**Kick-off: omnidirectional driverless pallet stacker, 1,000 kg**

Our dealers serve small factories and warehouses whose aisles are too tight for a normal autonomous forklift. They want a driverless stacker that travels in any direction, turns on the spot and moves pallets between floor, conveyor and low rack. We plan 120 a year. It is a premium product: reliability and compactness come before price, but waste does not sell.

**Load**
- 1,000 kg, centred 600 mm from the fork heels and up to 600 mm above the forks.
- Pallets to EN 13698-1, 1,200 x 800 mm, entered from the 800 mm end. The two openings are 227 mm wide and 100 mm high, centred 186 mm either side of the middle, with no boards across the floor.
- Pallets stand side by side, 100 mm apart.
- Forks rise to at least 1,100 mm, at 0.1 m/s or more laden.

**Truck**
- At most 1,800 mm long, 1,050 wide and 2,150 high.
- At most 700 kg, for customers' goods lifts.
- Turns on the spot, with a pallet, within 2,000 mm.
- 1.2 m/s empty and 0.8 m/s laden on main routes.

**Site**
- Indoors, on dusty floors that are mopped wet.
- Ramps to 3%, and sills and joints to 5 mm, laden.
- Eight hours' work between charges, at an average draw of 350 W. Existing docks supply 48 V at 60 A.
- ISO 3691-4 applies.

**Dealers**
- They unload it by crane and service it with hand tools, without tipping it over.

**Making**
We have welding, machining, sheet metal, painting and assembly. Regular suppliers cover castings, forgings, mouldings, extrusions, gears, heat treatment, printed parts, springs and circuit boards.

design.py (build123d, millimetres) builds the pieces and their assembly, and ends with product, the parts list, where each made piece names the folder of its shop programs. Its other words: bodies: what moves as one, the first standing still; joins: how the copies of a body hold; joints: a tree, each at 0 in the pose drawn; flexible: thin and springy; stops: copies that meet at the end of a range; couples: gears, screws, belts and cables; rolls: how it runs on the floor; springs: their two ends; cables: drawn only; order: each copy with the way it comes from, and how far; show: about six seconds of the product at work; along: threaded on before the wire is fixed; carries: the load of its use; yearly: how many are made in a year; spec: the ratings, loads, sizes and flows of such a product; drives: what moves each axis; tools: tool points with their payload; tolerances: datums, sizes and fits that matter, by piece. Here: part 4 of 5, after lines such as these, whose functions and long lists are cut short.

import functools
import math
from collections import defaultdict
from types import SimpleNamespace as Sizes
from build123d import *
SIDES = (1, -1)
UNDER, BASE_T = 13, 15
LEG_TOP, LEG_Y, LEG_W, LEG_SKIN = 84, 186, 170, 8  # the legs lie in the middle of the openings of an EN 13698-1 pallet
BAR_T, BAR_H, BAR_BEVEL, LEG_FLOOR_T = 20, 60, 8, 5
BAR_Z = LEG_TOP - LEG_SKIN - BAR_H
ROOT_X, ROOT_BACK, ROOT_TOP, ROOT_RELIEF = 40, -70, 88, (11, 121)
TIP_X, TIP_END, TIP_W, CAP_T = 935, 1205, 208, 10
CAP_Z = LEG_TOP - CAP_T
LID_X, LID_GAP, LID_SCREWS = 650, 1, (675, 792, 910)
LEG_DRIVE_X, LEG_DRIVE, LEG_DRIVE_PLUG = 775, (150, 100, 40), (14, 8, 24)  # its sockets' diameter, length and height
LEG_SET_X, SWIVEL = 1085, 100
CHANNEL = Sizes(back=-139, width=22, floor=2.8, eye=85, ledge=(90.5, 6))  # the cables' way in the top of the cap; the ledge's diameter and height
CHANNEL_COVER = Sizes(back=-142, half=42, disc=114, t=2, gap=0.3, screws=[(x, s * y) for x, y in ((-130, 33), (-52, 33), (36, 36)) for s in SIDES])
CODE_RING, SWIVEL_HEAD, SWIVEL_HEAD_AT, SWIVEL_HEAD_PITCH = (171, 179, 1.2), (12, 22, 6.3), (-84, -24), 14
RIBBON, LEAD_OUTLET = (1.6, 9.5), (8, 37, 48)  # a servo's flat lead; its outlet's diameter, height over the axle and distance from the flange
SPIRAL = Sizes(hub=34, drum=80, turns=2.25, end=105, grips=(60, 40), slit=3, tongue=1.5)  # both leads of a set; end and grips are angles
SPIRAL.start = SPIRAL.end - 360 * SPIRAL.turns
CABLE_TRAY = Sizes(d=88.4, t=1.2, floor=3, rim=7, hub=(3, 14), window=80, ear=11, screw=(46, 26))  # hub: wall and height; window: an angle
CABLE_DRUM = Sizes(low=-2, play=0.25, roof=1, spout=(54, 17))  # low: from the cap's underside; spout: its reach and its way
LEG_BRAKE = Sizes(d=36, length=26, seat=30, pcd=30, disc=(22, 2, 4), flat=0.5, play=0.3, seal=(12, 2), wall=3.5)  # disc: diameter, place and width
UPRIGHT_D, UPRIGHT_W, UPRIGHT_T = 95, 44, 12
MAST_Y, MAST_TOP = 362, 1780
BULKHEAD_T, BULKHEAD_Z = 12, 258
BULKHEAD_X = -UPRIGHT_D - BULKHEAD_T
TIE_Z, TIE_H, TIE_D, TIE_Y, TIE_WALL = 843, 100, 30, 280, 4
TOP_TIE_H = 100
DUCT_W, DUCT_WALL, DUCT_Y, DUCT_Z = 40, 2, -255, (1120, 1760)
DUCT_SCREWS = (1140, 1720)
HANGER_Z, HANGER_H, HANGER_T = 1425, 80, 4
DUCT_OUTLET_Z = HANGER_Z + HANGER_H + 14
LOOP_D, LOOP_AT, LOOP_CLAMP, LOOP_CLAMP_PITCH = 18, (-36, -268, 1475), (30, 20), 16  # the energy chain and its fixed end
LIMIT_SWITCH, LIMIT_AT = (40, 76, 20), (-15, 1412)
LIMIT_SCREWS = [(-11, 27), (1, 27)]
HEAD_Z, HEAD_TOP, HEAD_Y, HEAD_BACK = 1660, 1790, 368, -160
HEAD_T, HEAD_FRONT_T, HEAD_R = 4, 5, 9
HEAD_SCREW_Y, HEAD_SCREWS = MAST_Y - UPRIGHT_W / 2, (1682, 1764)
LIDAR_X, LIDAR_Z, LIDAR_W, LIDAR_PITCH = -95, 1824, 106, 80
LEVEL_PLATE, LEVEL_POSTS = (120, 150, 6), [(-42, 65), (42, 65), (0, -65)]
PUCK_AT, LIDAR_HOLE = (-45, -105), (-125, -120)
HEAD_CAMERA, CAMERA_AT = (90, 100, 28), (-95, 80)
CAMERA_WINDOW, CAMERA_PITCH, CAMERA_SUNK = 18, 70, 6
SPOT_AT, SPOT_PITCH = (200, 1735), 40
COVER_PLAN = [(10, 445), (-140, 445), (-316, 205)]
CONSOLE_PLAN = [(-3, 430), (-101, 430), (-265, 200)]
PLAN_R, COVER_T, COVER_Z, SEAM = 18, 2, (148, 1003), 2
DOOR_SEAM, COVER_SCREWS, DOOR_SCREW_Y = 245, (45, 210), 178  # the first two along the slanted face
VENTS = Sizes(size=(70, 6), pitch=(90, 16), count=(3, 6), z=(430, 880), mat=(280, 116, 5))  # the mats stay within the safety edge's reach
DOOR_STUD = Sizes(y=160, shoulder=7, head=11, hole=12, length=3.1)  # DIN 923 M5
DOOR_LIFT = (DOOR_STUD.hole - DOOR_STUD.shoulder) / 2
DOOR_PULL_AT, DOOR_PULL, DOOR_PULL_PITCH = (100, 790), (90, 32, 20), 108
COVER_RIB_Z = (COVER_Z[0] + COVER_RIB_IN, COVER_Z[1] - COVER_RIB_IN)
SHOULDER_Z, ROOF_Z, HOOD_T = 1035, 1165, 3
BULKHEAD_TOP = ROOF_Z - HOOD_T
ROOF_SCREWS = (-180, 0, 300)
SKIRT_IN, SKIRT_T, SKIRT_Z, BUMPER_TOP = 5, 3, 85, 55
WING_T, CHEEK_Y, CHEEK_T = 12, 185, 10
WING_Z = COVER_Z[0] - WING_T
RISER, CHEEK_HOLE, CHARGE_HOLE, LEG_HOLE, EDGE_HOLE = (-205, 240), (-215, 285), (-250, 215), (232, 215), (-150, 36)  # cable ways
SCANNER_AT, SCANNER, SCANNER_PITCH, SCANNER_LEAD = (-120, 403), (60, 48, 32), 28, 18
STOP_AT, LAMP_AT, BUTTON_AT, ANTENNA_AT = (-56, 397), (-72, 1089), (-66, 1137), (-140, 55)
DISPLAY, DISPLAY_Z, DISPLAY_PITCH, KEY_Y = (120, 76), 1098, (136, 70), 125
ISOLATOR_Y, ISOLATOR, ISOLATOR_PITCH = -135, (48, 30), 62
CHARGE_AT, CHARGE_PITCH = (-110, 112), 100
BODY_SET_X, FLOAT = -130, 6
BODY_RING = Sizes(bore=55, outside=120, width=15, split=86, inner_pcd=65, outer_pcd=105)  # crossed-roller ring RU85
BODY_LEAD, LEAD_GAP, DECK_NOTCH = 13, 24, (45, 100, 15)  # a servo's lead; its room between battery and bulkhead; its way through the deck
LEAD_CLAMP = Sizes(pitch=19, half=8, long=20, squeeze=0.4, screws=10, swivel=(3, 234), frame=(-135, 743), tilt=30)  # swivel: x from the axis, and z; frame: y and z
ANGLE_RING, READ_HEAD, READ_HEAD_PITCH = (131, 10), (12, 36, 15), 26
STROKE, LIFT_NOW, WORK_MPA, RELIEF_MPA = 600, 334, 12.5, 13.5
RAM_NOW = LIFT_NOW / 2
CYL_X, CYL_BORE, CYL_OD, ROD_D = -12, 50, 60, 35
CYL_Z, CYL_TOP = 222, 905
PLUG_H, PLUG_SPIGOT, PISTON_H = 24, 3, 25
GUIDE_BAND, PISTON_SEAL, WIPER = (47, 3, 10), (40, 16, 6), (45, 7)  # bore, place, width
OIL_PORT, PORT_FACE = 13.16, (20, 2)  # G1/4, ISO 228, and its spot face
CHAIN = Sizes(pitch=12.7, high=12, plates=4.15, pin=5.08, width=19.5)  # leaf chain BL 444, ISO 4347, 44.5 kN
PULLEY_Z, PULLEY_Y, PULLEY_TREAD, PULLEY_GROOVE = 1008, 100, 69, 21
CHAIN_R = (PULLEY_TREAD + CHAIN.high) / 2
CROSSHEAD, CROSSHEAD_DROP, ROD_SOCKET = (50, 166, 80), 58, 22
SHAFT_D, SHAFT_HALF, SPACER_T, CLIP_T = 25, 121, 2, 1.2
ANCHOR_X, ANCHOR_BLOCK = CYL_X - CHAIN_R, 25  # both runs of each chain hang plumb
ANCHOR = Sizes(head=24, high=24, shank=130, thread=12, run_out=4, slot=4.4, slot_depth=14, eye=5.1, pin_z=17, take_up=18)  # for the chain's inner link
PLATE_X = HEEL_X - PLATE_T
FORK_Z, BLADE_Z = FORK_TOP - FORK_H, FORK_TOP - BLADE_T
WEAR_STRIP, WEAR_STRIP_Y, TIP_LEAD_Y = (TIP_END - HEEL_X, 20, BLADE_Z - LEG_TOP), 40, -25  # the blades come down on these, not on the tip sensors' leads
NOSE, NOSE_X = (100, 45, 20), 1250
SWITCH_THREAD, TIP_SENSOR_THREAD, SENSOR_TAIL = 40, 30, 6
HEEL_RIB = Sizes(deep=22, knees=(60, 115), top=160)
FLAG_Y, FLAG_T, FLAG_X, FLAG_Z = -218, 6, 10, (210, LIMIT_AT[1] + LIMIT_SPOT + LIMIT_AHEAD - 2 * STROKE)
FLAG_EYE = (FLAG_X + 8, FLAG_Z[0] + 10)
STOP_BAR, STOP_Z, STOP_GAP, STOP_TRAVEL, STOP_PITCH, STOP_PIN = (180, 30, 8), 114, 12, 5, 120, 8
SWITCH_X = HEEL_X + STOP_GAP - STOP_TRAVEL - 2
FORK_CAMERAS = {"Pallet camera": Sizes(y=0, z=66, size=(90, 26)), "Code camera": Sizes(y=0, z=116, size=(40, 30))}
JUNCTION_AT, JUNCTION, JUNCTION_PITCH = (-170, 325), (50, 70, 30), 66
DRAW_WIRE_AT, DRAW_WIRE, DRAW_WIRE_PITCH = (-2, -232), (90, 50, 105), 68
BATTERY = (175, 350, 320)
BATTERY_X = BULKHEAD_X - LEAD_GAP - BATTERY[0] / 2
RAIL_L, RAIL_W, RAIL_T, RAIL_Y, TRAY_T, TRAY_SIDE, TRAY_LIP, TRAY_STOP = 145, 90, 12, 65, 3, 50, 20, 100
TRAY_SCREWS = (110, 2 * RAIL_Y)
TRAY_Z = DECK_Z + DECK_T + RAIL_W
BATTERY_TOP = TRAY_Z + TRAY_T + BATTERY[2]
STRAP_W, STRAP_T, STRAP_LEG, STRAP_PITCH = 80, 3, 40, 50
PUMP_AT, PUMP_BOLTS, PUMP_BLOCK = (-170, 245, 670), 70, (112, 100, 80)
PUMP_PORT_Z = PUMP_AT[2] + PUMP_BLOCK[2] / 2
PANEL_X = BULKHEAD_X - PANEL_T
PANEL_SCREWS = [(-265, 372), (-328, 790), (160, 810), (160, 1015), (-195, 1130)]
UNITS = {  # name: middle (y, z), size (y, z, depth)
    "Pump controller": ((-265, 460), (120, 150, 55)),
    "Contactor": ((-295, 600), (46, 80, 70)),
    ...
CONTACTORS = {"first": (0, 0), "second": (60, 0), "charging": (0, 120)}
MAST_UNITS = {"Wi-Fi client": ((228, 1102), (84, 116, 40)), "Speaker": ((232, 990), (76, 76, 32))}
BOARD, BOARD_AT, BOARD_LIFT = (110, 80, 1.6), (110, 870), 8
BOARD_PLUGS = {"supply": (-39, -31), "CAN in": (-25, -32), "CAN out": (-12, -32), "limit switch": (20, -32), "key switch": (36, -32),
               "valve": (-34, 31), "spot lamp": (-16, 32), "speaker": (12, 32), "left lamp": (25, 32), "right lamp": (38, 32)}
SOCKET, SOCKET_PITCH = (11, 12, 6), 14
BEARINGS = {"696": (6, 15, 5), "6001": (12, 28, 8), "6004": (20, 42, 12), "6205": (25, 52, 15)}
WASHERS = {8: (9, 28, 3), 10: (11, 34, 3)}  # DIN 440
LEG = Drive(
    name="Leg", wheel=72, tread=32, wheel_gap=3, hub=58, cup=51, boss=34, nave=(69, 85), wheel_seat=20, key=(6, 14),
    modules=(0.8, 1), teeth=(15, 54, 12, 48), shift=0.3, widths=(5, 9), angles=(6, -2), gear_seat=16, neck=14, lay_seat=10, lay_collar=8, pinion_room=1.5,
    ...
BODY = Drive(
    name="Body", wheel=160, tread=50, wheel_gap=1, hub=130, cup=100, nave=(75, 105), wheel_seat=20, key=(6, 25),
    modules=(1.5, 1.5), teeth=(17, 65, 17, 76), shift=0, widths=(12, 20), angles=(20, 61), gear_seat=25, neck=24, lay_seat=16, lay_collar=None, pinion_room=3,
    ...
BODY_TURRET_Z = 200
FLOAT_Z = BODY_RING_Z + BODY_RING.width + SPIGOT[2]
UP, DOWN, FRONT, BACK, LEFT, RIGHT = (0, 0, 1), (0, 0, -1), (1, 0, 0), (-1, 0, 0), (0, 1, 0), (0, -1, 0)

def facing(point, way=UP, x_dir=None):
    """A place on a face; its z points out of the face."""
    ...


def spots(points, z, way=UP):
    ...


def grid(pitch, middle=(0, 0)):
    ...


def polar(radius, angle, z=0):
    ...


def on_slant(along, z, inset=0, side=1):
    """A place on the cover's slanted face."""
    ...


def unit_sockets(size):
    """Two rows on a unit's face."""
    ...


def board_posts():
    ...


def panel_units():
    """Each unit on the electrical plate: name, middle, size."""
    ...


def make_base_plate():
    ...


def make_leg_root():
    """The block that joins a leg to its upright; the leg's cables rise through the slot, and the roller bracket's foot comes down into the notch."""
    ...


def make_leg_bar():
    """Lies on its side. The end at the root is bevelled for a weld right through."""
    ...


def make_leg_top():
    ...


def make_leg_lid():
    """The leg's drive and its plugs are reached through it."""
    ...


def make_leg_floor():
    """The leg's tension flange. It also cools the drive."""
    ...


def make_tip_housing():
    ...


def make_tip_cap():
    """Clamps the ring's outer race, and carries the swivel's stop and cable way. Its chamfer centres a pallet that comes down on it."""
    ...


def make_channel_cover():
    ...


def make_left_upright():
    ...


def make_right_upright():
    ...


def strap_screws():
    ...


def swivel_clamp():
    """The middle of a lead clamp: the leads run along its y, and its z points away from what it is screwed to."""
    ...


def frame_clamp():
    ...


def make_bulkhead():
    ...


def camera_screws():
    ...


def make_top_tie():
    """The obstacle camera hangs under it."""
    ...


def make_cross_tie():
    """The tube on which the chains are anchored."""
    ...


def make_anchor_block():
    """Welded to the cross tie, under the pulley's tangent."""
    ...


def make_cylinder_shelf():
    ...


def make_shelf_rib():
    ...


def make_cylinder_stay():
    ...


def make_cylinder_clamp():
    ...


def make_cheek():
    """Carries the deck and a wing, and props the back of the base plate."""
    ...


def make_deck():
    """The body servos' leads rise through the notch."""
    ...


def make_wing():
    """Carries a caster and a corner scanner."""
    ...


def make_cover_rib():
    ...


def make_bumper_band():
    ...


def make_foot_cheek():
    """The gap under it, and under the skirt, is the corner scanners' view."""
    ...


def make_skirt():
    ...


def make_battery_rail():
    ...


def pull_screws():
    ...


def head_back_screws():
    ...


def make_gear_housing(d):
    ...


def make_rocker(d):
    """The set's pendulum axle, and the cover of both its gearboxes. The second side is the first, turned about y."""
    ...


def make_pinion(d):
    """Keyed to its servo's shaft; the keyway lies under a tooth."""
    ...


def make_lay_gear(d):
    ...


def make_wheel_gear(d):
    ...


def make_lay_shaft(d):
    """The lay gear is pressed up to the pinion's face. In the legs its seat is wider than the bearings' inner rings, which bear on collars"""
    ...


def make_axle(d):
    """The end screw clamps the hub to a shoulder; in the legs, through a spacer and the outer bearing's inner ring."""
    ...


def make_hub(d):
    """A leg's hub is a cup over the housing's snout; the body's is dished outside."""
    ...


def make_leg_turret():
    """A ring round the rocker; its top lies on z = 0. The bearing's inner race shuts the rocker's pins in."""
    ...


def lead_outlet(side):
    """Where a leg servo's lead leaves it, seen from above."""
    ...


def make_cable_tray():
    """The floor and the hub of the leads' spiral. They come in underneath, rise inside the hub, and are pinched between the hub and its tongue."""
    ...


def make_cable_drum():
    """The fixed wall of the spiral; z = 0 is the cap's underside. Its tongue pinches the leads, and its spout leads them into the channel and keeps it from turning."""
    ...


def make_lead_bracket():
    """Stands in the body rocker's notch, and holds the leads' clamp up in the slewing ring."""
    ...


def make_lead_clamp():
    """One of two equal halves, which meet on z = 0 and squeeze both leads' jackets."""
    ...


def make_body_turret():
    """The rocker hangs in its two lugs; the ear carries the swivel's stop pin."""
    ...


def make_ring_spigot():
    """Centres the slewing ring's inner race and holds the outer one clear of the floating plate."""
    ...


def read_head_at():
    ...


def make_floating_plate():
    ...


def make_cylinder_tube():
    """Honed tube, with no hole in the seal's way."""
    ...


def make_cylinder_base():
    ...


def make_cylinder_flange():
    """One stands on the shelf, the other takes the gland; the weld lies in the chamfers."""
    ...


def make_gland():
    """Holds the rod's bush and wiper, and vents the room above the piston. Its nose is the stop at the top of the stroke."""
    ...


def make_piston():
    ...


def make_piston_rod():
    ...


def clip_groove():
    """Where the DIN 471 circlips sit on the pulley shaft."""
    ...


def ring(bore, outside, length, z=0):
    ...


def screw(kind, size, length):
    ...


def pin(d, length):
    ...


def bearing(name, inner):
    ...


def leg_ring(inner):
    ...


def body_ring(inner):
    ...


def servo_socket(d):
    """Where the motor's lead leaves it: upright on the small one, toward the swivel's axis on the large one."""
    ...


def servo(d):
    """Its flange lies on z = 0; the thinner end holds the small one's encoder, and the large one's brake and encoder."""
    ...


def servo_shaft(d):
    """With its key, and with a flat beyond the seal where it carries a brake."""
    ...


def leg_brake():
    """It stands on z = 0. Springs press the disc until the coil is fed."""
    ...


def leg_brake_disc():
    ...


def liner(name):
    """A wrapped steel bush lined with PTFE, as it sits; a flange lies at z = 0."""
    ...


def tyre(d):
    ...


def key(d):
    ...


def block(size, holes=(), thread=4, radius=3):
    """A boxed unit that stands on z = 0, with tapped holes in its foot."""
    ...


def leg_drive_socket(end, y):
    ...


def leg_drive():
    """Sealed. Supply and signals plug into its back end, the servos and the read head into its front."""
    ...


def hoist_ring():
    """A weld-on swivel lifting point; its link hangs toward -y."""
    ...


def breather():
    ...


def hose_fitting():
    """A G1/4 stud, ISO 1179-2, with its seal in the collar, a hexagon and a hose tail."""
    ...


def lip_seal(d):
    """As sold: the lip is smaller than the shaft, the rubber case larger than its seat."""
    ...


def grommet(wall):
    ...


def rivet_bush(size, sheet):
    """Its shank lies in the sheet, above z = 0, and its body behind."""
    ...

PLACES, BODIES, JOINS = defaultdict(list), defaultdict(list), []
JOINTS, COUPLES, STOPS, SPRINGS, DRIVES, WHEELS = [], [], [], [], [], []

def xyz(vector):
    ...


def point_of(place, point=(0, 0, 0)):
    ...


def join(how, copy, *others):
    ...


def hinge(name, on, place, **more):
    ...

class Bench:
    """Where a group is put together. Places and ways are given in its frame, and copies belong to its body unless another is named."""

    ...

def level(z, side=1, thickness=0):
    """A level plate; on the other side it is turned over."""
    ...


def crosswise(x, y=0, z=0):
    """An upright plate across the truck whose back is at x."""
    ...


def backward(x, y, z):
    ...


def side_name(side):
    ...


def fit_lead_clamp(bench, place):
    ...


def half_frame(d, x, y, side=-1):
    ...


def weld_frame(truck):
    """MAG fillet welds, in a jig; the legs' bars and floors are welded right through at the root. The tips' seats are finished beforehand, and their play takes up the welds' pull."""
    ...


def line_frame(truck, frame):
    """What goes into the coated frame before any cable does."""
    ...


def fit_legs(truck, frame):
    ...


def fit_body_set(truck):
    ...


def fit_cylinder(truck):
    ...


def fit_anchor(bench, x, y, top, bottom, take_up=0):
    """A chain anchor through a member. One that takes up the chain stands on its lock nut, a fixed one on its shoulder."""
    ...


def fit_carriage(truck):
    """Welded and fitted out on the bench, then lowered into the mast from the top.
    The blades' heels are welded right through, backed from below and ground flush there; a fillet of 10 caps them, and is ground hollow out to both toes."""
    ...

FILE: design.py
def fit_crosshead(truck):
    bench = Bench("crosshead", "ram", Pos(CYL_X, 0, PULLEY_Z + RAM_NOW))
    bench.fit("Crosshead", Pos())
    bench.fit("Pulley shaft", facing((0, 0, 0), LEFT), LEFT, 2 * SHAFT_HALF)
    bench.screws("Set", 8, 12, [facing((-(SHAFT_D - 0.02) / 2 - 12, 0, 0), BACK)])
    for s in SIDES:
        name, out = f"{side_name(s)} pulley", (0, s, 0)
        start = facing((0, s * (CROSSHEAD[1] / 2 + SPACER_T), 0), out)
        group = Bench(f"{name} group", name, bench.frame * start)
        pulley = group.fit("Pulley", Pos())
        for k in (1, 0):
            join("press", group.bearing("6205", level(k * BEARINGS["6205"][2]), DOWN, 40, inner="ram")[1], pulley)
        bench.fit("Spacer ring", start * level(-SPACER_T), out, 45)
        bench.take(group, out, 45)
        bench.fit("Circlip", facing((0, s * clip_groove(), 0), out), in_place="opened")
        hinge(name, "ram", facing(point_of(bench.frame, (0, s * PULLEY_Y, 0)), LEFT))
    truck.take(bench, UP, 60)
    truck.screws("Set", 8, 8, [facing((CYL_X - ROD_D / 2 - 8, 0, PULLEY_Z + RAM_NOW + ROD_SOCKET / 2 - CROSSHEAD_DROP), BACK)], "ram")
    COUPLES.append({"follows": "lift", "drive": "ram", "ratio": 2, "cable": True})  # by the two leaf chains


def hook_chains(truck):
    """The chains are laid over the pulleys and pinned at both ends; the pins go in from between them."""
    for body, eyes in (("frame", FRAME_ANCHORS), ("lift", CARRIAGE_ANCHORS)):
        for s, eye in eyes.items():
            out = Vector(0, -s, 0)
            link = truck.fit("Chain end link", Pos(eye), UP, 20, body)
            pin = truck.fit("Anchor pin", facing(eye + out * (ANCHOR.head / 2), out), tuple(out), 35, body)
            join("linked", link, pin)
            join("snap", truck.fit("Anchor clip", facing(eye - out * (ANCHOR.head / 2 + 0.15), -out, DOWN), UP, 12, body), pin)


def fit_bulkhead(truck):
    fit_lead_clamp(truck, frame_clamp())
    truck.fit_unit([(piece, None) for piece in ("Valve block", "Pump motor", "Oil tank")], Pos(*PUMP_AT), UP, 800)
    truck.screws("Cap", 10, 30, [crosswise(-UPRIGHT_D, PUMP_AT[1] + s * PUMP_BOLTS / 2, PUMP_PORT_Z) for s in SIDES])
    truck.fit("Hose fitting", crosswise(BULKHEAD_X, PUMP_AT[1], PUMP_PORT_Z), FRONT, 30)
    for name, ((y, z), size) in MAST_UNITS.items():
        truck.unit(name, crosswise(-UPRIGHT_D, y, z), size)


def fit_electrics(truck, frame):
    panel = Bench("electrical group")
    panel.fit("Electrical plate", crosswise(PANEL_X))
    for name, (y, z), size in panel_units():
        panel.unit(name, backward(PANEL_X, y, z), size)
    corners = board_posts()
    panel.step([panel.add("Board post", backward(PANEL_X, y, z)) for y, z in corners], BACK, 15)
    panel.fit("IO board", backward(PANEL_X - BOARD_LIFT, *BOARD_AT), BACK, 30)
    panel.screws("Cap", 3, 6, [backward(PANEL_X - BOARD_LIFT - BOARD[2], y, z) for y, z in corners])
    truck.take(panel, path=[[-12, 0, 0], [0, 0, 820]])
    truck.screws("Button", 6, 12, [backward(PANEL_X, y, z) for y, z in PANEL_SCREWS])
    x, y = DRAW_WIRE_AT
    truck.fit("Draw-wire encoder", Pos(x, y, ROOT_TOP), UP, 20)
    truck.screws("Button", 6, 12, spots([(x + s * DRAW_WIRE_PITCH / 2, y) for s in SIDES], ROOT_TOP + 4))
    for s in SIDES:
        x, y = SCANNER_AT[0], s * SCANNER_AT[1]
        truck.fit_unit([("Corner scanner", None), ("Corner scanner window", None)], Pos(x, y, WING_Z), (0, s, 0), 80)
        truck.screws("Cap", 4, 20, spots([(x + k * SCANNER_PITCH / 2, y) for k in SIDES], COVER_Z[0]))
    pad = backward(COVER_PLAN[2][0] + SKIRT_IN, *CHARGE_AT)
    contacts = [truck.add("Charging block", pad)] + [truck.add("Charging pad", pad * Pos(s * CHARGE_PITCH / 5, 0, 10)) for s in SIDES]
    truck.step(contacts, BACK, 30)
    truck.screws("Button", 5, 12, [pad * Pos(s * CHARGE_PITCH / 2, 0, 5) for s in SIDES])
    join("glue", truck.fit("Safety edge", level(UNDER), BACK, 340), frame.base)

    duct = Bench("duct group")
    tube = duct.fit("Cable duct", Pos(BULKHEAD_X - DUCT_W / 2, DUCT_Y, DUCT_Z[0]))
    duct.weld("Cable hanger", Pos(BULKHEAD_X, DUCT_Y + DUCT_W / 2, HANGER_Z), FRONT, 60, tube)
    duct.grommet("Duct", crosswise(BULKHEAD_X, DUCT_Y, DUCT_OUTLET_Z), tube)
    clamp = facing((LOOP_AT[0], DUCT_Y + DUCT_W / 2, LOOP_AT[2]), RIGHT, FRONT)
    duct.fit("Loop clamp", clamp, RIGHT, 20)
    duct.screws("Button", 4, 12, [clamp * facing((s * LOOP_CLAMP_PITCH / 2, 0, -HANGER_T), DOWN) for s in SIDES])
    switch = facing((LIMIT_AT[0], DUCT_Y + DUCT_W / 2 + HANGER_T, LIMIT_AT[1]), LEFT, BACK)
    duct.fit("Lift limit switch", switch, LEFT, 20)
    duct.screws("Cap", 4, 20, [switch * Pos(-u, v, LIMIT_SWITCH[2] - 4) for u, v in LIMIT_SCREWS])
    truck.take(duct, BACK, 200)
    truck.screws("Button", 5, 10, [backward(BULKHEAD_X - DUCT_WALL, DUCT_Y, z) for z in DUCT_SCREWS])


def fit_head(truck):
    head, level_group, under = Bench("head"), Bench("lidar group"), MAST_TOP - TOP_TIE_H
    truck.fit("Obstacle camera", Pos(*CAMERA_AT, under), DOWN, 30)
    truck.screws("Cap", 5, 30, spots(camera_screws(), under - HEAD_CAMERA[2] + CAMERA_SUNK, DOWN), travel=45)
    shell = head.fit("Head shell", level(HEAD_Z))
    back = head.weld("Head back", crosswise(HEAD_BACK), BACK, 30, shell)
    head.weld("Head front", crosswise(0), FRONT, 30, shell)
    plate_z = LIDAR_Z - LEVEL_PLATE[2]
    level_group.fit("Levelling plate", Pos(LIDAR_X, 0, plate_z))
    level_group.fit_unit([("Navigation lidar", None), ("Navigation lidar window", None)], Pos(LIDAR_X, 0, LIDAR_Z), UP, 20)
    level_group.screws("Countersunk", 5, 16, spots(grid((LIDAR_PITCH, LIDAR_PITCH), (LIDAR_X, 0)), plate_z, DOWN))
    posts = [(LIDAR_X + u, v) for u, v in LEVEL_POSTS]
    head.bushes(5, HEAD_T, spots(posts, HEAD_TOP), shell)
    head.bushes(5, HEAD_T, [backward(HEAD_BACK, y, z) for y, z in head_back_screws()], back)
    head.grommet("Head", Pos(*LIDAR_HOLE, HEAD_TOP), shell)
    head.step([head.add("Lidar spacer", Pos(x, y, HEAD_TOP)) for x, y in posts], UP, 20)  # the shims under them, which level the lidar, are left out
    head.take(level_group, UP, 20)
    head.screws("Cap", 5, 40, spots(posts, LIDAR_Z))
    head.panel_part("Dome antenna", Pos(*PUCK_AT, HEAD_TOP), HEAD_T, 14)
    head.fit("Spot lamp", backward(HEAD_BACK, *SPOT_AT), BACK, 20)
    head.screws("Button", 5, 10, [backward(HEAD_BACK - 3, SPOT_AT[0] + s * SPOT_PITCH / 2, SPOT_AT[1] + 28) for s in SIDES])
    truck.take(head, UP, 200)
    truck.screws("Button", 8, 16, [crosswise(HEAD_FRONT_T, s * HEAD_SCREW_Y, z) for s in SIDES for z in HEAD_SCREWS])

def fit_covers(truck):
    truck.fit("Battery tray", Pos(BATTERY_X, 0, TRAY_Z), BACK, 250)
    truck.screws("Button", 5, 10, spots(grid(TRAY_SCREWS, (BATTERY_X, 0)), TRAY_Z + TRAY_T), travel=BATTERY[2])
    truck.fit("Battery", Pos(BATTERY_X, 0, TRAY_Z + TRAY_T), path=[[0, 0, TRAY_LIP], [-250, 0, 0]])
    truck.fit("Battery strap", Pos(BULKHEAD_X, 0, BATTERY_TOP), BACK, 250)
    truck.screws("Button", 6, 12, [backward(BULKHEAD_X - STRAP_T, y, z) for y, z in strap_screws()])
    for s in SIDES:
        truck.fit("Side cover", level(COVER_Z[0], s, COVER_Z[1] - COVER_Z[0]), (0, s, 0), 220)
        truck.screws("Button", 5, 10, [on_slant(along, z, side=s) for along in COVER_SCREWS for z in COVER_RIB_Z])
    hood = Bench("hood")
    shoulder = hood.fit("Hood shoulder", level(SHOULDER_Z - HOOD_T))
    hood.weld("Hood rim", level(COVER_Z[1] + SEAM), DOWN, 30, shoulder)
    wall = hood.weld("Console wall", level(SHOULDER_Z), UP, 30, shoulder)
    hood.weld("Console roof", level(BULKHEAD_TOP), UP, 30, wall)
    for s in SIDES:
        for piece, (x, z) in (("Status lamp", LAMP_AT), ("Reset button", BUTTON_AT)):
            hood.panel_part(piece, facing((x, s * CONSOLE_PLAN[0][1], z), (0, s, 0)), COVER_T, 14)
        hood.panel_part("Stop button", Pos(STOP_AT[0], s * STOP_AT[1], ROOF_Z), HOOD_T, 34)
    back, ears = CONSOLE_PLAN[2][0], [(ISOLATOR_Y + s * ISOLATOR_PITCH / 2, DISPLAY_Z) for s in SIDES]
    hood.bushes(4, COVER_T, [backward(back, y, z) for y, z in ears + grid(DISPLAY_PITCH, (0, DISPLAY_Z))], wall)
    hood.panel_part("Rod antenna", Pos(*ANTENNA_AT, ROOF_Z), HOOD_T, 12)
    hood.panel_part("Key switch", backward(back, KEY_Y, DISPLAY_Z), COVER_T, 30)
    hood.fit("Isolator", backward(back, ISOLATOR_Y, DISPLAY_Z), BACK, 45)
    hood.screws("Button", 4, 10, [backward(back - 4, y, z) for y, z in ears])
    hood.fit("Display", backward(back, 0, DISPLAY_Z), BACK, 40)
    hood.screws("Button", 4, 10, [backward(back - 4, y, z) for y, z in grid(DISPLAY_PITCH, (0, DISPLAY_Z))])
    truck.take(hood, BACK, 340)
    truck.screws("Button", 4, 10, spots([(BULKHEAD_X + BULKHEAD_T / 2, y) for y in ROOF_SCREWS], ROOF_Z))
    back, door = COVER_PLAN[2][0], Bench("door group")
    truck.step([truck.add("Door stud", backward(back + COVER_T, s * DOOR_STUD.y, COVER_RIB_Z[1])) for s in SIDES], BACK, 15)
    sheet = door.fit("Door", level(COVER_Z[0]))
    door.bushes(4, COVER_T, [backward(back, y, z) for y, z in pull_screws()], sheet)
    door.step([door.add("Door pull", backward(back, s * DOOR_PULL_AT[0], DOOR_PULL_AT[1])) for s in SIDES], BACK, 25)
    door.screws("Button", 4, 10, [backward(back - 3, y, z) for y, z in pull_screws()])
    for z in VENTS.z:
        join("glue", door.fit("Filter mat", backward(back, 0, z), BACK, 20), sheet)  # by the hook tape round its rim
    truck.take(door, path=[[0, 0, DOOR_LIFT], [-80, 0, 0]])
    truck.screws("Button", 5, 10, [backward(COVER_PLAN[2][0], s * DOOR_SCREW_Y, z) for s in SIDES for z in COVER_RIB_Z])


TRUCK = Bench("truck")
FRAME = weld_frame(TRUCK)
line_frame(TRUCK, FRAME)
fit_legs(TRUCK, FRAME)
fit_cylinder(TRUCK)
fit_body_set(TRUCK)
FRAME_ANCHORS = {s: fit_anchor(TRUCK, ANCHOR_X, s * PULLEY_Y, TIE_Z + TIE_H, TIE_Z) for s in SIDES}
fit_bulkhead(TRUCK)
CARRIAGE_ANCHORS = fit_carriage(TRUCK)
fit_crosshead(TRUCK)
hook_chains(TRUCK)
fit_electrics(TRUCK, FRAME)
fit_head(TRUCK)
fit_covers(TRUCK)

# ---------------------------------------------------------------- chains, hose and cables

CABLES, TAKEN = [], set()
RED, DARK, GREY, GREEN, YELLOW = "red rubber", "black rubber", "grey rubber", "#2f6b45 rubber", "#c9a81e rubber"
LANE, BACK_LANE = -222, -298  # where cables run behind the electrical plate, and inside the skirt; their ties are left out


def on(body, *points):
    return [(body, Vector(p)) for p in points]


def bent(d, *corners):
    """A fixed run through corners, which are bent to 3.5 diameters. A bare point is on the frame."""
    corners = [c if isinstance(c, tuple) and isinstance(c[0], str) else ("frame", Vector(c)) for c in corners]
    legs = [b[1] - a[1] for a, b in zip(corners, corners[1:])]
    needs = [0] + [3.5 * d * math.tan(math.radians(a.get_angle(b)) / 2) for a, b in zip(legs, legs[1:])] + [0]
    room = [min(1, (leg.length - 1) / max(a + b, 1)) for leg, a, b in zip(legs, needs, needs[1:])]
    through = [(*corners[0], legs[0])]
    for k, (body, point) in enumerate(corners[1:-1]):
        cut = needs[k + 1] * min(room[k:k + 2])
        through += [(body, point + leg.normalized() * cut * s, leg) for leg, s in ((legs[k], -1), (legs[k + 1], 1)) if cut > 0.5 or s > 0]
    return through + [(*corners[-1], legs[-1])]


def lay_run(d, finish, through):
    CABLES.append({"d": d, "finish": finish, "through": [[body, xyz(point), xyz(way.normalized())] for body, point, way in through]})


def cable(d, finish, *corners):
    lay_run(d, finish, bent(d, *corners))


def socket(name, toward):
    """The unit's free socket that lies nearest to a point."""
    (y, z), size = UNITS[name]
    free = [p for p in ((PANEL_X - w - SOCKET[2], y - u, z + v) for u, v, w in unit_sockets(size)) if p not in TAKEN]
    point = min(free, key=lambda p: math.dist(p[1:], tuple(toward)[-2:]))
    TAKEN.add(point)
    return point


def terminal(name, toward):
    if name in BOARD_PLUGS:
        return PANEL_X - BOARD_LIFT - BOARD[2], BOARD_AT[0] - BOARD_PLUGS[name][0], BOARD_AT[1] + BOARD_PLUGS[name][1]
    return socket(name, toward)


def wire(d, finish, name, *corners, lane=LANE):
    """From a unit of the electrical plate or a plug of the IO board, out to the lane and on."""
    start = terminal(name, corners[0])
    cable(d, finish, start, (lane, *start[1:]), *corners)


def patch(d, finish, a, b, lane=LANE):
    """Between two of them."""
    end = terminal(b, UNITS[a][0])
    wire(d, finish, a, (lane, *end[1:]), end, lane=lane)


def stud(name, end, shift=(0, 0)):
    (y, z), (_, high, deep) = UNITS[name]
    return Vector(PANEL_X - deep - 6, y + shift[0], z + shift[1] + end * (high / 2 - 12))


def past_battery(dx, dy, du, dv):
    """Down the right riser and in through the cheek, which keeps the battery's way out free."""
    x, z = CHARGE_HOLE[0] + du, CHARGE_HOLE[1] + dv
    return [*riser(-1, dx, dy, z + 70, 420), (x, -RISER[1] + dy, z), (x, -CHEEK_Y + 30, z)]


def riser(side, dx, dy, low, high):
    return [(RISER[0] + dx, side * RISER[1] + dy, z) for z in (high, low)]


def duct(dx, dy, top):
    x, y = BULKHEAD_X - DUCT_W / 2 + dx, DUCT_Y + dy
    return [(-205, y + 25, DUCT_Z[0] - 24), (x, y, DUCT_Z[0] - 24), (x, y, top)]


def lay_lift():
    """Two leaf chains, the hose, the draw wire and the energy chain, whose bight rises with the ram."""
    link = Vector(0, 0, CHAIN.pitch + CHAIN.high / 2)
    for s in SIDES:
        arc = [["ram", xyz(Vector(CYL_X, s * PULLEY_Y, PULLEY_Z + RAM_NOW) + Vector(-CHAIN_R, 0).rotate(Axis.Y, a)), xyz(Vector(UP).rotate(Axis.Y, a))] for a in range(0, 181, 45)]
        CABLES.append({"d": CHAIN.high, "finish": "#55585e paint", "through": [["frame", xyz(FRAME_ANCHORS[s] + link), UP], *arc, ["lift", xyz(CARRIAGE_ANCHORS[s] + link), DOWN]]})
    port = CYL_Z + PLUG_H / 2
    cable(13, DARK, (BULKHEAD_X + 26, PUMP_AT[1], PUMP_PORT_Z), (-28, PUMP_AT[1], PUMP_PORT_Z), (CYL_X, PUMP_AT[1], port), (CYL_X, CYL_OD / 2 - PORT_FACE[1] + 26, port))
    y = FLAG_Y - FLAG_T / 2
    cable(1, "steel", (FLAG_EYE[0], y, ROOT_TOP + DRAW_WIRE[2]), *on("lift", (FLAG_EYE[0], y, FLAG_Z[0] + LIFT_NOW)))
    fixed, end = Vector(LOOP_AT) + (0, 0, LOOP_CLAMP[1] / 2), JUNCTION_AT[1] - JUNCTION[1] / 2
    moving, low = Vector(PLATE_X - 21, JUNCTION_AT[0], end + LIFT_NOW), end - 60 + RAM_NOW
    cable(LOOP_D, "#26272b plastic", fixed, *on("ram", (fixed.X, fixed.Y, low), (moving.X, moving.Y, low)), *on("lift", moving))
    wire(8, GREEN, "Ethernet switch", (-236, -150, 1060), *duct(-8, -3, DUCT_OUTLET_Z), (-80, DUCT_Y - 3, DUCT_OUTLET_Z), (fixed.X, fixed.Y, DUCT_OUTLET_Z), fixed, lane=-236)


def lay_power():
    """25 mm2 cores wherever the main fuse alone protects them; 16 mm2 to the pump and to the drive on the plate."""
    plus, minus = (Vector(BATTERY_X - 40, y, BATTERY_TOP + 14) for y in (-140, -100))
    switch = [Vector(CONSOLE_PLAN[2][0] + ISOLATOR[1] + 5, ISOLATOR_Y + s * ISOLATOR[0] / 4, DISPLAY_Z - 5) for s in SIDES]
    fuse, control = ([stud(name, e) for e in SIDES] for name in ("Main fuse", "Control fuse"))
    first, second, charging = ([stud("Contactor", e, shift) for e in SIDES] for shift in CONTACTORS.values())
    back = Vector(-40, 0)
    cable(10, RED, plus, plus + (0, 0, 38), (-205, fuse[0].Y, plus.Z + 38), fuse[0] + back, fuse[0])
    cable(10, RED, fuse[1], (-250, fuse[1].Y, fuse[1].Z), (-250, -205, 860), (-238, switch[0].Y, 1000), switch[0])
    cable(10, RED, switch[1], (-238, switch[1].Y, 1010), (-244, -255, 860), (-232, first[0].Y + 10, first[0].Z), first[0])
    cable(10, RED, first[1], first[1] + (0, 0, -36), second[1] + (0, 0, -36), second[1])
    wire(10, RED, "Distribution block", second[0] + back, second[0])
    wire(10, DARK, "Distribution block", (LANE, -190, 812), minus + (0, 0, 50), minus)
    cable(10, RED, switch[1], (-212, -200, 1040), (-212, control[0].Y, control[0].Z), control[0])
    wire(4, RED, "Converter", (-182, control[1].Y, control[1].Z), control[1], lane=-182)
    patch(4, DARK, "Distribution block", "Converter", -182)
    for colour, lane in ((RED, -204), (DARK, -214)):
        patch(8, colour, "Distribution block", "Pump controller", lane - 8)
        patch(8, colour, "Distribution block", "Dual drive", lane + 8)
    for contact, end in zip(second, SIDES):
        relay = stud("Pre-charge relay", end)
        cable(3, RED, contact, contact + (-20, -12, 0), (contact.X - 20, relay.Y, relay.Z), relay)
    top = PUMP_AT[2] + PUMP_BLOCK[2] + 197
    for colour, (x, y), lane in ((RED, (-20, -20), -246), (DARK, (10, -30), -258)):
        end = Vector(PUMP_AT[0] + x, PUMP_AT[1] + y, top)
        wire(8, colour, "Pump controller", (lane, -215, 650), (lane, -215, 830), (lane, 130, 830), (lane, 150, top + 40), end + (0, 0, 40), end, lane=lane)
    pads = [[(BACK_LANE, y, CHARGE_HOLE[1] - 30), (BACK_LANE - 3, y, CHARGE_AT[1] + 4)] for y in (CHARGE_AT[0] - s * CHARGE_PITCH / 5 for s in SIDES)]
    cable(10, RED, fuse[1], fuse[1] + (-70, 0, 0), charging[1] + (-34, 0, 0), charging[1])
    cable(10, RED, charging[0], charging[0] + back, (-236, -250, 600), *past_battery(-16, 0, -7, 0), *pads[0])
    wire(10, DARK, "Distribution block", (-232, -230, 640), *past_battery(-11, 12, 6, 4), *pads[1], lane=-232)


def spiral(middle, rocker, k, z):
    """One ribbon, on edge, from the tray's hub to the drum. Only the two slits hold it: the turns between them are free, and all draw in or open out as the set steers."""
    inner, outer = ((d + s * SPIRAL.slit + k * RIBBON[0]) / 2 for d, s in ((SPIRAL.hub, 1), (SPIRAL.drum, -1)))
    steps, rise = round(8 * SPIRAL.turns), (outer - inner) / (math.tau * SPIRAL.turns)
    through = [(rocker, inner, SPIRAL.start - SPIRAL.grips[0] / 2, 0)]
    through += [(rocker if 2 * n <= steps else "frame", inner + (outer - inner) * n / steps, SPIRAL.start + 45 * n, rise * (0 < n < steps)) for n in range(steps + 1)]
    return inner, outer, [(body, middle + polar(r, angle, z), Vector(out, r).rotate(Axis.Z, angle)) for body, r, angle, out in through]


def lay_legs():
    """Each leg gets 48 V in 2 x 2.5 mm2, and a signal lead with 24 V, torque-off and the safe bus.

    A leg servo's lead is a woven ribbon of fine-stranded ETFE cores, 3 x 0.75 mm2, a brake pair and a serial encoder. Both ribbons of a set cross
    the swivel as a clock spring. The cores are parted where a ribbon turns from flat to upright, and the brake's pair loops through the servo's outlet.
    """
    t, under = RIBBON[0], LEG.wheel / 2 + LEG.top
    channel, flat, upright = CAP_Z + (CHANNEL.floor + CAP_T - CHANNEL_COVER.t) / 2, under + (CABLE_TRAY.floor - CABLE_TRAY.t) / 2, under + CABLE_TRAY.floor + RIBBON[1] / 2
    for s in SIDES:
        y, rocker, middle = s * LEG_Y, f"{side_name(s)} leg rocker", Vector(LEG_SET_X, s * LEG_Y)
        drive = Vector(LEG_DRIVE_X, y, BAR_Z + LEG_FLOOR_T)
        for d, colour, name, k in ((8, DARK, "Distribution block", 1), (7, YELLOW, "Safety controller", -1)):
            plug = drive + leg_drive_socket(-1, 18 * s * k)
            down = [(-268 + 5 * k, -180, 830), (-268 + 5 * k, 175, 830), (-256 + 5 * k, 198, 640), (-240 + 5 * k, 200, 400)] if s > 0 else [(-228, -240 - 8 * k, 800), (-228, -250 - 8 * k, 640)]
            wire(d, colour, name, *down, *riser(s, 15, s * (1 + 5 * k), LEG_HOLE[1] + 4, 375), (-62, s * (LEG_HOLE[0] + 5 * k), LEG_HOLE[1] + 4),
                 (-5, y + 5 * s * k, 150), (-5, y + 5 * s * k, plug.Z), (LID_X - 100, plug.Y, plug.Z), plug, lane=-232)

        def to_drive(v, socket):
            plug, drop = drive + leg_drive_socket(1, socket), LEG_SET_X + CHANNEL.back + 5
            return [(drop, y + v, channel), (drop, y + v, plug.Z), (plug.X + 25, plug.Y, plug.Z), plug]

        for k in SIDES:
            (u, w), v, r = lead_outlet(k), k * t / 2, LEAD_OUTLET[0] / 2
            inner, outer, turns = spiral(middle, rocker, k, upright)
            enters, leaves, lead_in = SPIRAL.start - SPIRAL.grips[0], SPIRAL.end + SPIRAL.grips[1], 20
            hub = [(u, w - k * r, flat + 1), (u, 0, flat), (k * (SPIRAL.hub / 2 - 5), 0, flat), polar(5, 225, upright - 3),
                   polar(inner / math.cos(math.radians(lead_in)), enters - lead_in, upright), polar(inner, enters, upright)]
            spout = [polar(outer, leaves, upright), polar(outer, leaves + lead_in / 2, upright), (2 - outer, v + 2 * t, channel), (-CABLE_DRUM.spout[0], v, channel)]
            lay_run(t, GREY, bent(t, *on(rocker, *[middle + p for p in hub])) + turns + bent(t, *[middle + p for p in spout], *to_drive(v, 18 * k)))
            end, top, over = -k * (LEG_BRAKE.seat + LEG_BRAKE.length - 6), LEG.wheel / 2 + LEG.motor.Y + LEG_BRAKE.d / 2, flat + 3.5
            cable(2, DARK, *on(rocker, *[middle + p for p in ((u, end, top), (u, end, over), (u, w - k * r, over))]))
        head, v = middle + (*SWIVEL_HEAD_AT, channel), 2 - CHANNEL.width / 2
        cable(2, GREY, head + (0, SWIVEL_HEAD[1] / 2, 0), (head.X, y + v + 2, channel), (head.X - 14, y + v + 1, channel), *to_drive(v + 2, -38))


def lay_body_set():
    """A hybrid torsion lead to each servo, 3 x 4 mm2 with brake and encoder pairs, for 360 degrees a metre each way.

    It is clamped on the bulkhead and in the slewing ring. Between the clamps it hangs free in one long bow in front of the battery, which takes the twist and the float.
    """
    low, lane, clamp = BODY_TURRET_Z - 19, -215, LEAD_CLAMP
    for s in SIDES:
        outlet = half_frame(BODY, BODY_SET_X, 0, -s) * Pos(BODY.motor.X, BODY.motor.Y, BODY.flange) * servo_socket(BODY)
        plug, across = Vector(point_of(outlet)), -s * clamp.pitch / 2
        bend, *fixed = (Vector(point_of(frame_clamp(), (across, along, 0))) for along in (clamp.long / 2 + 3.5 * BODY_LEAD + 1, clamp.long / 2, -clamp.long / 2))
        turning = [Vector(point_of(swivel_clamp(), (across, k * clamp.long / 2, 0))) for k in SIDES]
        start = socket("Dual drive", (bend.Y, UNITS["Dual drive"][0][1] + 50))
        lay_run(BODY_LEAD, "#d9701e rubber", bent(BODY_LEAD, start, (lane, *start[1:]), (lane, bend.Y, bend.Z), bend, *fixed)
                + bent(BODY_LEAD, *on("body rocker", *turning, (turning[0].X, turning[0].Y, low), (BODY_SET_X + 8 * s, plug.Y, low + 6), plug)))
    x, z = BODY_SET_X + read_head_at()[0], FLOAT_Z - READ_HEAD[2] / 2
    wire(3, GREY, "Dual drive", (-196, -190, 790), *riser(-1, -2, 19, CHEEK_HOLE[1], 400), (CHEEK_HOLE[0] - 9, -205, CHEEK_HOLE[1]), (CHEEK_HOLE[0] - 9, -168, CHEEK_HOLE[1]), (CHEEK_HOLE[0], -168, 262), (-135, -168, 262),
         *on("float", (-135, -168, z), (x, -110, z), (x, -READ_HEAD[1] / 2, z)), lane=-190)


def lay_controls():
    for name in ("Safety controller", "Navigation computer", "Motion controller", "Ethernet switch", "Dual drive", "Pump controller", "supply"):
        patch(4, RED, "Converter", name, -218)
    for name in ("Navigation computer", "Motion controller"):
        patch(5, GREEN, "Ethernet switch", name, -206)
    for a, b in (("Motion controller", "CAN in"), ("Dual drive", "CAN out"), ("Safety controller", "Dual drive"), ("Safety controller", "Motion controller")):
        patch(4, GREY, a, b)
    end = socket("Pump controller", UNITS["Dual drive"][0])
    wire(4, GREY, "Dual drive", (LANE, -200, 805), (LANE, *end[1:]), end)
    for which, shift in CONTACTORS.items():
        coil = stud("Contactor", 0, shift) + (6, 0)
        wire(3, YELLOW, "Motion controller" if which == "charging" else "Safety controller", (-238, -200, 960), (-238, -250, 800), (-238, coil.Y, coil.Z), coil, lane=-228)
    coil = stud("Pre-charge relay", 0) + (6, 20)
    wire(3, YELLOW, "Safety controller", (-238, -205, 950), (-238, coil.Y, coil.Z), coil, lane=-238)
    x, y = DRAW_WIRE_AT
    wire(5, YELLOW, "Safety controller", (-212, -240, 900), (-212, -262, 640), *riser(-1, 11, -16, LEG_HOLE[1] - 9, 365), (-62, y, LEG_HOLE[1] - 9), (-62, y, ROOT_TOP + 25),
         (x - DRAW_WIRE_PITCH / 2 + 9, y, ROOT_TOP + 25), lane=-212)
    y, z = EDGE_HOLE
    wire(3, YELLOW, "Safety controller", (LANE, -190, 860), (LANE, -225, 800), *past_battery(-14, -10, 0, -12), (BACK_LANE + 12, y, CHARGE_HOLE[1] - 50), (BACK_LANE + 12, y, z), (COVER_PLAN[2][0] + 2, y, z), (COVER_PLAN[2][0], y, z - 2))
    valve = Vector(PUMP_AT) + (20, PUMP_BLOCK[1] / 2 + 30, PUMP_BLOCK[2] / 2 + 18)
    patch(4, DARK, "Safety controller", "valve", -230)
    wire(4, DARK, "Safety controller", (LANE, 160, 985), (-150, 290, 985), (valve.X, valve.Y, 940), valve)
    for s in SIDES:
        side, x, y = side_name(s), SCANNER_AT[0], s * (SCANNER_AT[1] - SCANNER_LEAD)

        def across(z):
            return [(LANE, s * 170, z), (-192, s * 270, z), (-150, s * 330, z), (-108, s * 388, z)]

        wire(5, YELLOW, "Safety controller", *across(1000)[:3], (x, y, 950), (x, y, WING_Z))
        wire(4, YELLOW, "Safety controller", *across(1105), (STOP_AT[0], s * STOP_AT[1], 1105), (STOP_AT[0], s * STOP_AT[1], ROOF_Z - 34))
        for name, (u, z) in (("Safety controller", BUTTON_AT), (f"{side} lamp", LAMP_AT)):
            wire(3, GREY, name, *across(z), (u - 16, s * (CONSOLE_PLAN[0][1] - 24), z), (u - 4, s * (CONSOLE_PLAN[0][1] - 14), z))
    back = CONSOLE_PLAN[2][0]
    wire(3, GREY, "key switch", (-205, KEY_Y, DISPLAY_Z), (back + 30, KEY_Y, DISPLAY_Z), lane=-205)
    wire(5, GREEN, "Ethernet switch", (-205, 30, DISPLAY_Z), (back + 28, 30, DISPLAY_Z), lane=-205)
    (y, z), (v, w) = MAST_UNITS["Wi-Fi client"][0], MAST_UNITS["Speaker"][0]
    wire(3, GREY, "speaker", (-180, v, w), (-UPRIGHT_D, v, w), lane=-180)
    wire(5, GREEN, "Ethernet switch", (-190, y, z - 5), (-UPRIGHT_D, y, z - 5), lane=-190)
    cable(3, DARK, (-UPRIGHT_D, y - 4, z + 5), (-165, y - 4, z + 5), (-165, 120, 1138), (*ANTENNA_AT, 1140), (*ANTENNA_AT, ROOF_Z - 12))
    over = HEAD_TOP - HEAD_T - 8
    cable(3, DARK, (-UPRIGHT_D, y + 4, z + 5), (-195, y + 4, z + 5), (-195, 100, 1148), (-205, -150, 1148), *duct(8, 11, over), (-115, -170, over), (-82, -150, over), (-70, -130, over - 26),
          (*PUCK_AT, over - 26), (*PUCK_AT, HEAD_TOP - 14))


def lay_head():
    over, (x, y) = HEAD_TOP - HEAD_T - 8, LIDAR_HOLE
    wire(5, GREY, "Ethernet switch", (LANE, -150, 1070), *duct(-12, 11, over), (x, y, over), (x, y, LIDAR_Z + 55), (x + 10, y + 40, LIDAR_Z + 55), (x + 15, y + 48, LIDAR_Z + 22), (x + 15, -LIDAR_W / 2, LIDAR_Z + 22))
    end = Vector(CAMERA_AT[0] - 10, CAMERA_AT[1] - HEAD_CAMERA[1] / 2, MAST_TOP - TOP_TIE_H - HEAD_CAMERA[2] + 8)
    wire(5, GREEN, "Ethernet switch", (LANE, -150, 1080), *duct(-12, 2, over - 2), (-140, -190, over - 2), (-140, -150, end.Z), (end.X, -110, end.Z), end)
    wire(3, GREY, "spot lamp", (-244, 60, 1030), (-244, -150, 1030), *duct(-12, -12, over), (-146, -200, over), (-146, 140, over), (-132, *SPOT_AT), (HEAD_BACK, *SPOT_AT), lane=-244)
    top, y = DUCT_OUTLET_Z, DUCT_Y + DUCT_W / 2 + HANGER_T + LIMIT_SWITCH[2] / 2
    wire(3, GREY, "limit switch", (-250, 40, 1020), (-250, -150, 1020), *duct(4, 6, top), (-70, DUCT_Y + 6, top), (-70, DUCT_Y + 6, LIMIT_AT[1] - 12), (-70, y, LIMIT_AT[1] - 12),
         (LIMIT_AT[0] - LIMIT_SWITCH[0] / 2, y, LIMIT_AT[1] - 12), lane=-250)


def lay_carriage():
    """Leads on the back of the plate; flat ones, stuck under the blades beside the wear strips, run to the tips."""
    lane, low = PLATE_X - 7, JUNCTION_AT[1] - JUNCTION[1] / 2

    def lead(d, k, *corners):
        y = JUNCTION_AT[0] + k * 7
        cable(d, DARK, *on("lift", *[Vector(p) + (0, 0, LIFT_NOW) for p in ((PLATE_X - 5, y, low), (lane, y, 170 + 5 * k), *corners)]))

    for k, camera in zip((1, 2), FORK_CAMERAS.values()):
        lead(3, k, (lane, -60, HEEL_RIB.top + 10 + 5 * k), (lane - 2, camera.y, camera.z), (PLATE_X + 2, camera.y, camera.z))
    for s in SIDES:
        y, tail, under, z = s * LEG_Y, SWITCH_X - SWITCH_THREAD - SENSOR_TAIL, BLADE_Z - 0.3, BLADE_Z - NOSE[1] / 2
        lead(3, 0 if s > 0 else -2, *[(lane, 120, 170)] * (s > 0), (tail - 14, y, 150), (tail - 14, y, STOP_Z), (tail, y, STOP_Z))
        v = y + TIP_LEAD_Y
        lead(0.6, 3 * s, *[(lane, v, 185)] * (s > 0), (lane, v, under), (NOSE_X - 60, v, under), (NOSE_X - 29, y, under), (NOSE_X - 29, y, z), (NOSE_X + NOSE[2] - TIP_SENSOR_THREAD - SENSOR_TAIL, y, z))


for lay in (lay_lift, lay_power, lay_legs, lay_body_set, lay_controls, lay_head, lay_carriage):
    lay()


def copies(name, piece):
    return [place * piece for place in PLACES[name]]


if __name__ == "__main__":
    assembly = Compound(children=[
        *copies("Base plate", make_base_plate()),  # Base plate
        *copies("Leg root", make_leg_root()),  # Leg root
        *copies("Leg bar", make_leg_bar()),  # Leg bar
        *copies("Leg floor", make_leg_floor()),  # Leg floor
        *copies("Tip housing", make_tip_housing()),  # Tip housing
        *copies("Leg top", make_leg_top()),  # Leg top
        *copies("Left upright", make_left_upright()),  # Left upright
        *copies("Hoist ring", hoist_ring()),  # Hoist ring
        *copies("Right upright", make_right_upright()),  # Right upright
        *copies("Bulkhead", make_bulkhead()),  # Bulkhead
        *copies("Top tie", make_top_tie()),  # Top tie
        *copies("Cylinder shelf", make_cylinder_shelf()),  # Cylinder shelf
        *copies("Cross tie", make_cross_tie()),  # Cross tie
        *copies("Anchor block", make_anchor_block()),  # Anchor block
        *copies("Shelf rib", make_shelf_rib()),  # Shelf rib
        *copies("Cylinder stay", make_cylinder_stay()),  # Cylinder stay
        *copies("Bumper band", make_bumper_band()),  # Bumper band
        *copies("Cheek", make_cheek()),  # Cheek
        *copies("Wing", make_wing()),  # Wing
        *copies("Foot cheek", make_foot_cheek()),  # Foot cheek
        *copies("Cover rib", make_cover_rib()),  # Cover rib
        *copies("Skirt", make_skirt()),  # Skirt
        *copies("Deck", make_deck()),  # Deck
        *copies("Battery rail", make_battery_rail()),  # Battery rail
        *copies("Rivet bush M5 for 3 mm", rivet_bush(5, 3)),  # Rivet bush M5 for 3 mm
        *copies("Bumper grommet", grommet("Bumper")),  # Bumper grommet
        *copies("Deck grommet", grommet("Deck")),  # Deck grommet
        *copies("Bulkhead grommet", grommet("Bulkhead")),  # Bulkhead grommet
        *copies("Cheek grommet", grommet("Cheek")),  # Cheek grommet
        *copies("Leg rocker", make_rocker(LEG)),  # Leg rocker
        *copies("Leg rocker bush", liner("Leg rocker")),  # Leg rocker bush
        *copies("Leg servo", servo(LEG)),  # Leg servo
        *copies("Leg servo shaft", servo_shaft(LEG)),  # Leg servo shaft
        *copies("Countersunk screw M4x12, thread lock", screw("Countersunk", 4, 12)),  # Countersunk screw M4x12, thread lock
        *copies("Leg pinion", make_pinion(LEG)),  # Leg pinion
        *copies("Bearing 6001 inner ring", bearing("6001", inner=True)),  # Bearing 6001 inner ring
        *copies("Bearing 6001 outer ring", bearing("6001", inner=False)),  # Bearing 6001 outer ring
        *copies("Bearing 696 inner ring", bearing("696", inner=True)),  # Bearing 696 inner ring
        *copies("Bearing 696 outer ring", bearing("696", inner=False)),  # Bearing 696 outer ring
        *copies("Dowel 4x10", pin(4, 10)),  # Dowel 4x10
        *copies("Leg axle", make_axle(LEG)),  # Leg axle
        *copies("Leg wheel gear", make_wheel_gear(LEG)),  # Leg wheel gear
        *copies("Leg lay shaft", make_lay_shaft(LEG)),  # Leg lay shaft
        *copies("Leg lay gear", make_lay_gear(LEG)),  # Leg lay gear
        *copies("Leg gear housing", make_gear_housing(LEG)),  # Leg gear housing
        *copies("Bearing 6004 inner ring", bearing("6004", inner=True)),  # Bearing 6004 inner ring
        *copies("Bearing 6004 outer ring", bearing("6004", inner=False)),  # Bearing 6004 outer ring
        *copies("Cap screw M4x25, thread lock", screw("Cap", 4, 25)),  # Cap screw M4x25, thread lock
        *copies("Cap screw M4x12, thread lock", screw("Cap", 4, 12)),  # Cap screw M4x12, thread lock
        *copies("Leg lip seal", ring(LEG.motor_shaft - 0.6, LEG_BRAKE.seal[0] + 0.2, LEG_BRAKE.seal[1])),  # Leg lip seal
        *copies("Leg brake", leg_brake()),  # Leg brake
        *copies("Leg brake disc", leg_brake_disc()),  # Leg brake disc
        *copies("Cap screw M3x35, thread lock", screw("Cap", 3, 35)),  # Cap screw M3x35, thread lock
        *copies("Hub spacer", ring(LEG.wheel_seat + 0.05, BEARINGS[LEG.outer][0] + 6, LEG.nave[0] - LEG.lip)),  # Hub spacer
        *copies("Leg key", key(LEG)),  # Leg key
        *copies("Leg hub", make_hub(LEG)),  # Leg hub
        *copies("Leg tyre", tyre(LEG)),  # Leg tyre
        *copies("Washer M8", ring(*WASHERS[8])),  # Washer M8
        *copies("Button screw M8x16, thread lock", screw("Button", 8, 16)),  # Button screw M8x16, thread lock
        *copies("Cable tray", make_cable_tray()),  # Cable tray
        *copies("Leg turret", make_leg_turret()),  # Leg turret
        *copies("Hardened dowel 8x16", pin(*LEG.pin)),  # Hardened dowel 8x16
        *copies("Leg code ring", ring(*CODE_RING)),  # Leg code ring
        *copies("Dowel 6x16", pin(6, 16)),  # Dowel 6x16
        *copies("Leg ring inner race", leg_ring(inner=True)),  # Leg ring inner race
        *copies("Leg ring outer race", leg_ring(inner=False)),  # Leg ring outer race
        *copies("Tip cap", make_tip_cap()),  # Tip cap
        *copies("Cable drum", make_cable_drum()),  # Cable drum
        *copies("Channel cover", make_channel_cover()),  # Channel cover
        *copies("Leg read head", block(SWIVEL_HEAD, [(0, s * SWIVEL_HEAD_PITCH / 2) for s in SIDES], 3)),  # Leg read head
        *copies("Countersunk screw M3x6, thread lock", screw("Countersunk", 3, 6)),  # Countersunk screw M3x6, thread lock
        *copies("Countersunk screw M8x25, thread lock", screw("Countersunk", 8, 25)),  # Countersunk screw M8x25, thread lock
        *copies("Set screw M6x10, thread lock", screw("Set", 6, 10)),  # Set screw M6x10, thread lock
        *copies("Leg drive", leg_drive()),  # Leg drive
        *copies("Leg lid", make_leg_lid()),  # Leg lid
        *copies("Button screw M4x10, thread lock", screw("Button", 4, 10)),  # Button screw M4x10, thread lock
        *copies("Button screw M5x10, thread lock", screw("Button", 5, 10)),  # Button screw M5x10, thread lock
        *copies("Cylinder tube", make_cylinder_tube()),  # Cylinder tube
        *copies("Cylinder flange", make_cylinder_flange()),  # Cylinder flange
        *copies("Cylinder base", make_cylinder_base()),  # Cylinder base
        *copies("Piston", make_piston()),  # Piston

        *copies("Piston seal", ring(PISTON_SEAL[0], CYL_BORE + 1.4, PISTON_SEAL[2] - 0.6, 0.3)),  # Piston seal
        *copies("Guide band", ring(GUIDE_BAND[0], CYL_BORE - 0.06, GUIDE_BAND[2] - 0.2, 0.1)),  # Guide band
        *copies("Piston rod", make_piston_rod()),  # Piston rod
        *copies("Gland", make_gland()),  # Gland
        *copies("Rod bush", liner("Rod")),  # Rod bush
        *copies("Breather", breather()),  # Breather
        *copies("Wiper", ring(ROD_D - 1, WIPER[0] + 0.2, WIPER[1])),  # Wiper
        *copies("Cap screw M6x30, thread lock", screw("Cap", 6, 30)),  # Cap screw M6x30, thread lock
        *copies("Cylinder clamp", make_cylinder_clamp()),  # Cylinder clamp
        *copies("Cap screw M8x35, thread lock", screw("Cap", 8, 35)),  # Cap screw M8x35, thread lock
        *copies("Hose burst valve", hose_fitting()),  # Hose burst valve
        *copies("Body turret", make_body_turret()),  # Body turret
        *copies("Body rocker bush", liner("Body rocker")),  # Body rocker bush
        *copies("Body rocker", make_rocker(BODY)),  # Body rocker
        *copies("Hardened dowel 14x36", pin(*BODY.pin)),  # Hardened dowel 14x36
        *copies("Body servo", servo(BODY)),  # Body servo
        *copies("Body servo shaft", servo_shaft(BODY)),  # Body servo shaft
        *copies("Countersunk screw M5x16, thread lock", screw("Countersunk", 5, 16)),  # Countersunk screw M5x16, thread lock
        *copies("Body pinion", make_pinion(BODY)),  # Body pinion
        *copies("Body axle", make_axle(BODY)),  # Body axle
        *copies("Body wheel gear", make_wheel_gear(BODY)),  # Body wheel gear
        *copies("Body lay shaft", make_lay_shaft(BODY)),  # Body lay shaft
        *copies("Body lay gear", make_lay_gear(BODY)),  # Body lay gear
        *copies("Body gear housing", make_gear_housing(BODY)),  # Body gear housing
        *copies("Bearing 6205 inner ring", bearing("6205", inner=True)),  # Bearing 6205 inner ring
        *copies("Bearing 6205 outer ring", bearing("6205", inner=False)),  # Bearing 6205 outer ring
        *copies("Cap screw M6x60, thread lock", screw("Cap", 6, 60)),  # Cap screw M6x60, thread lock
        *copies("Body lip seal", lip_seal(BODY)),  # Body lip seal
        *copies("Body key", key(BODY)),  # Body key
        *copies("Body hub", make_hub(BODY)),  # Body hub
        *copies("Body tyre", tyre(BODY)),  # Body tyre
        *copies("Hardened dowel 10x26", pin(10, 26)),  # Hardened dowel 10x26
        *copies("Lead bracket", make_lead_bracket()),  # Lead bracket
        *copies("Lead clamp", make_lead_clamp()),  # Lead clamp
        *copies("Body ring inner race", body_ring(inner=True)),  # Body ring inner race
        *copies("Body ring outer race", body_ring(inner=False)),  # Body ring outer race
        *copies("Cap screw M5x20, thread lock", screw("Cap", 5, 20)),  # Cap screw M5x20, thread lock
        *copies("Angle ring", ring(BODY_RING.outside + 0.2, *ANGLE_RING)),  # Angle ring
        *copies("Ring spigot", make_ring_spigot()),  # Ring spigot
        *copies("Floating plate", make_floating_plate()),  # Floating plate
        *copies("Angle read head", block(READ_HEAD, [(0, s * READ_HEAD_PITCH / 2) for s in SIDES], radius=2)),  # Angle read head
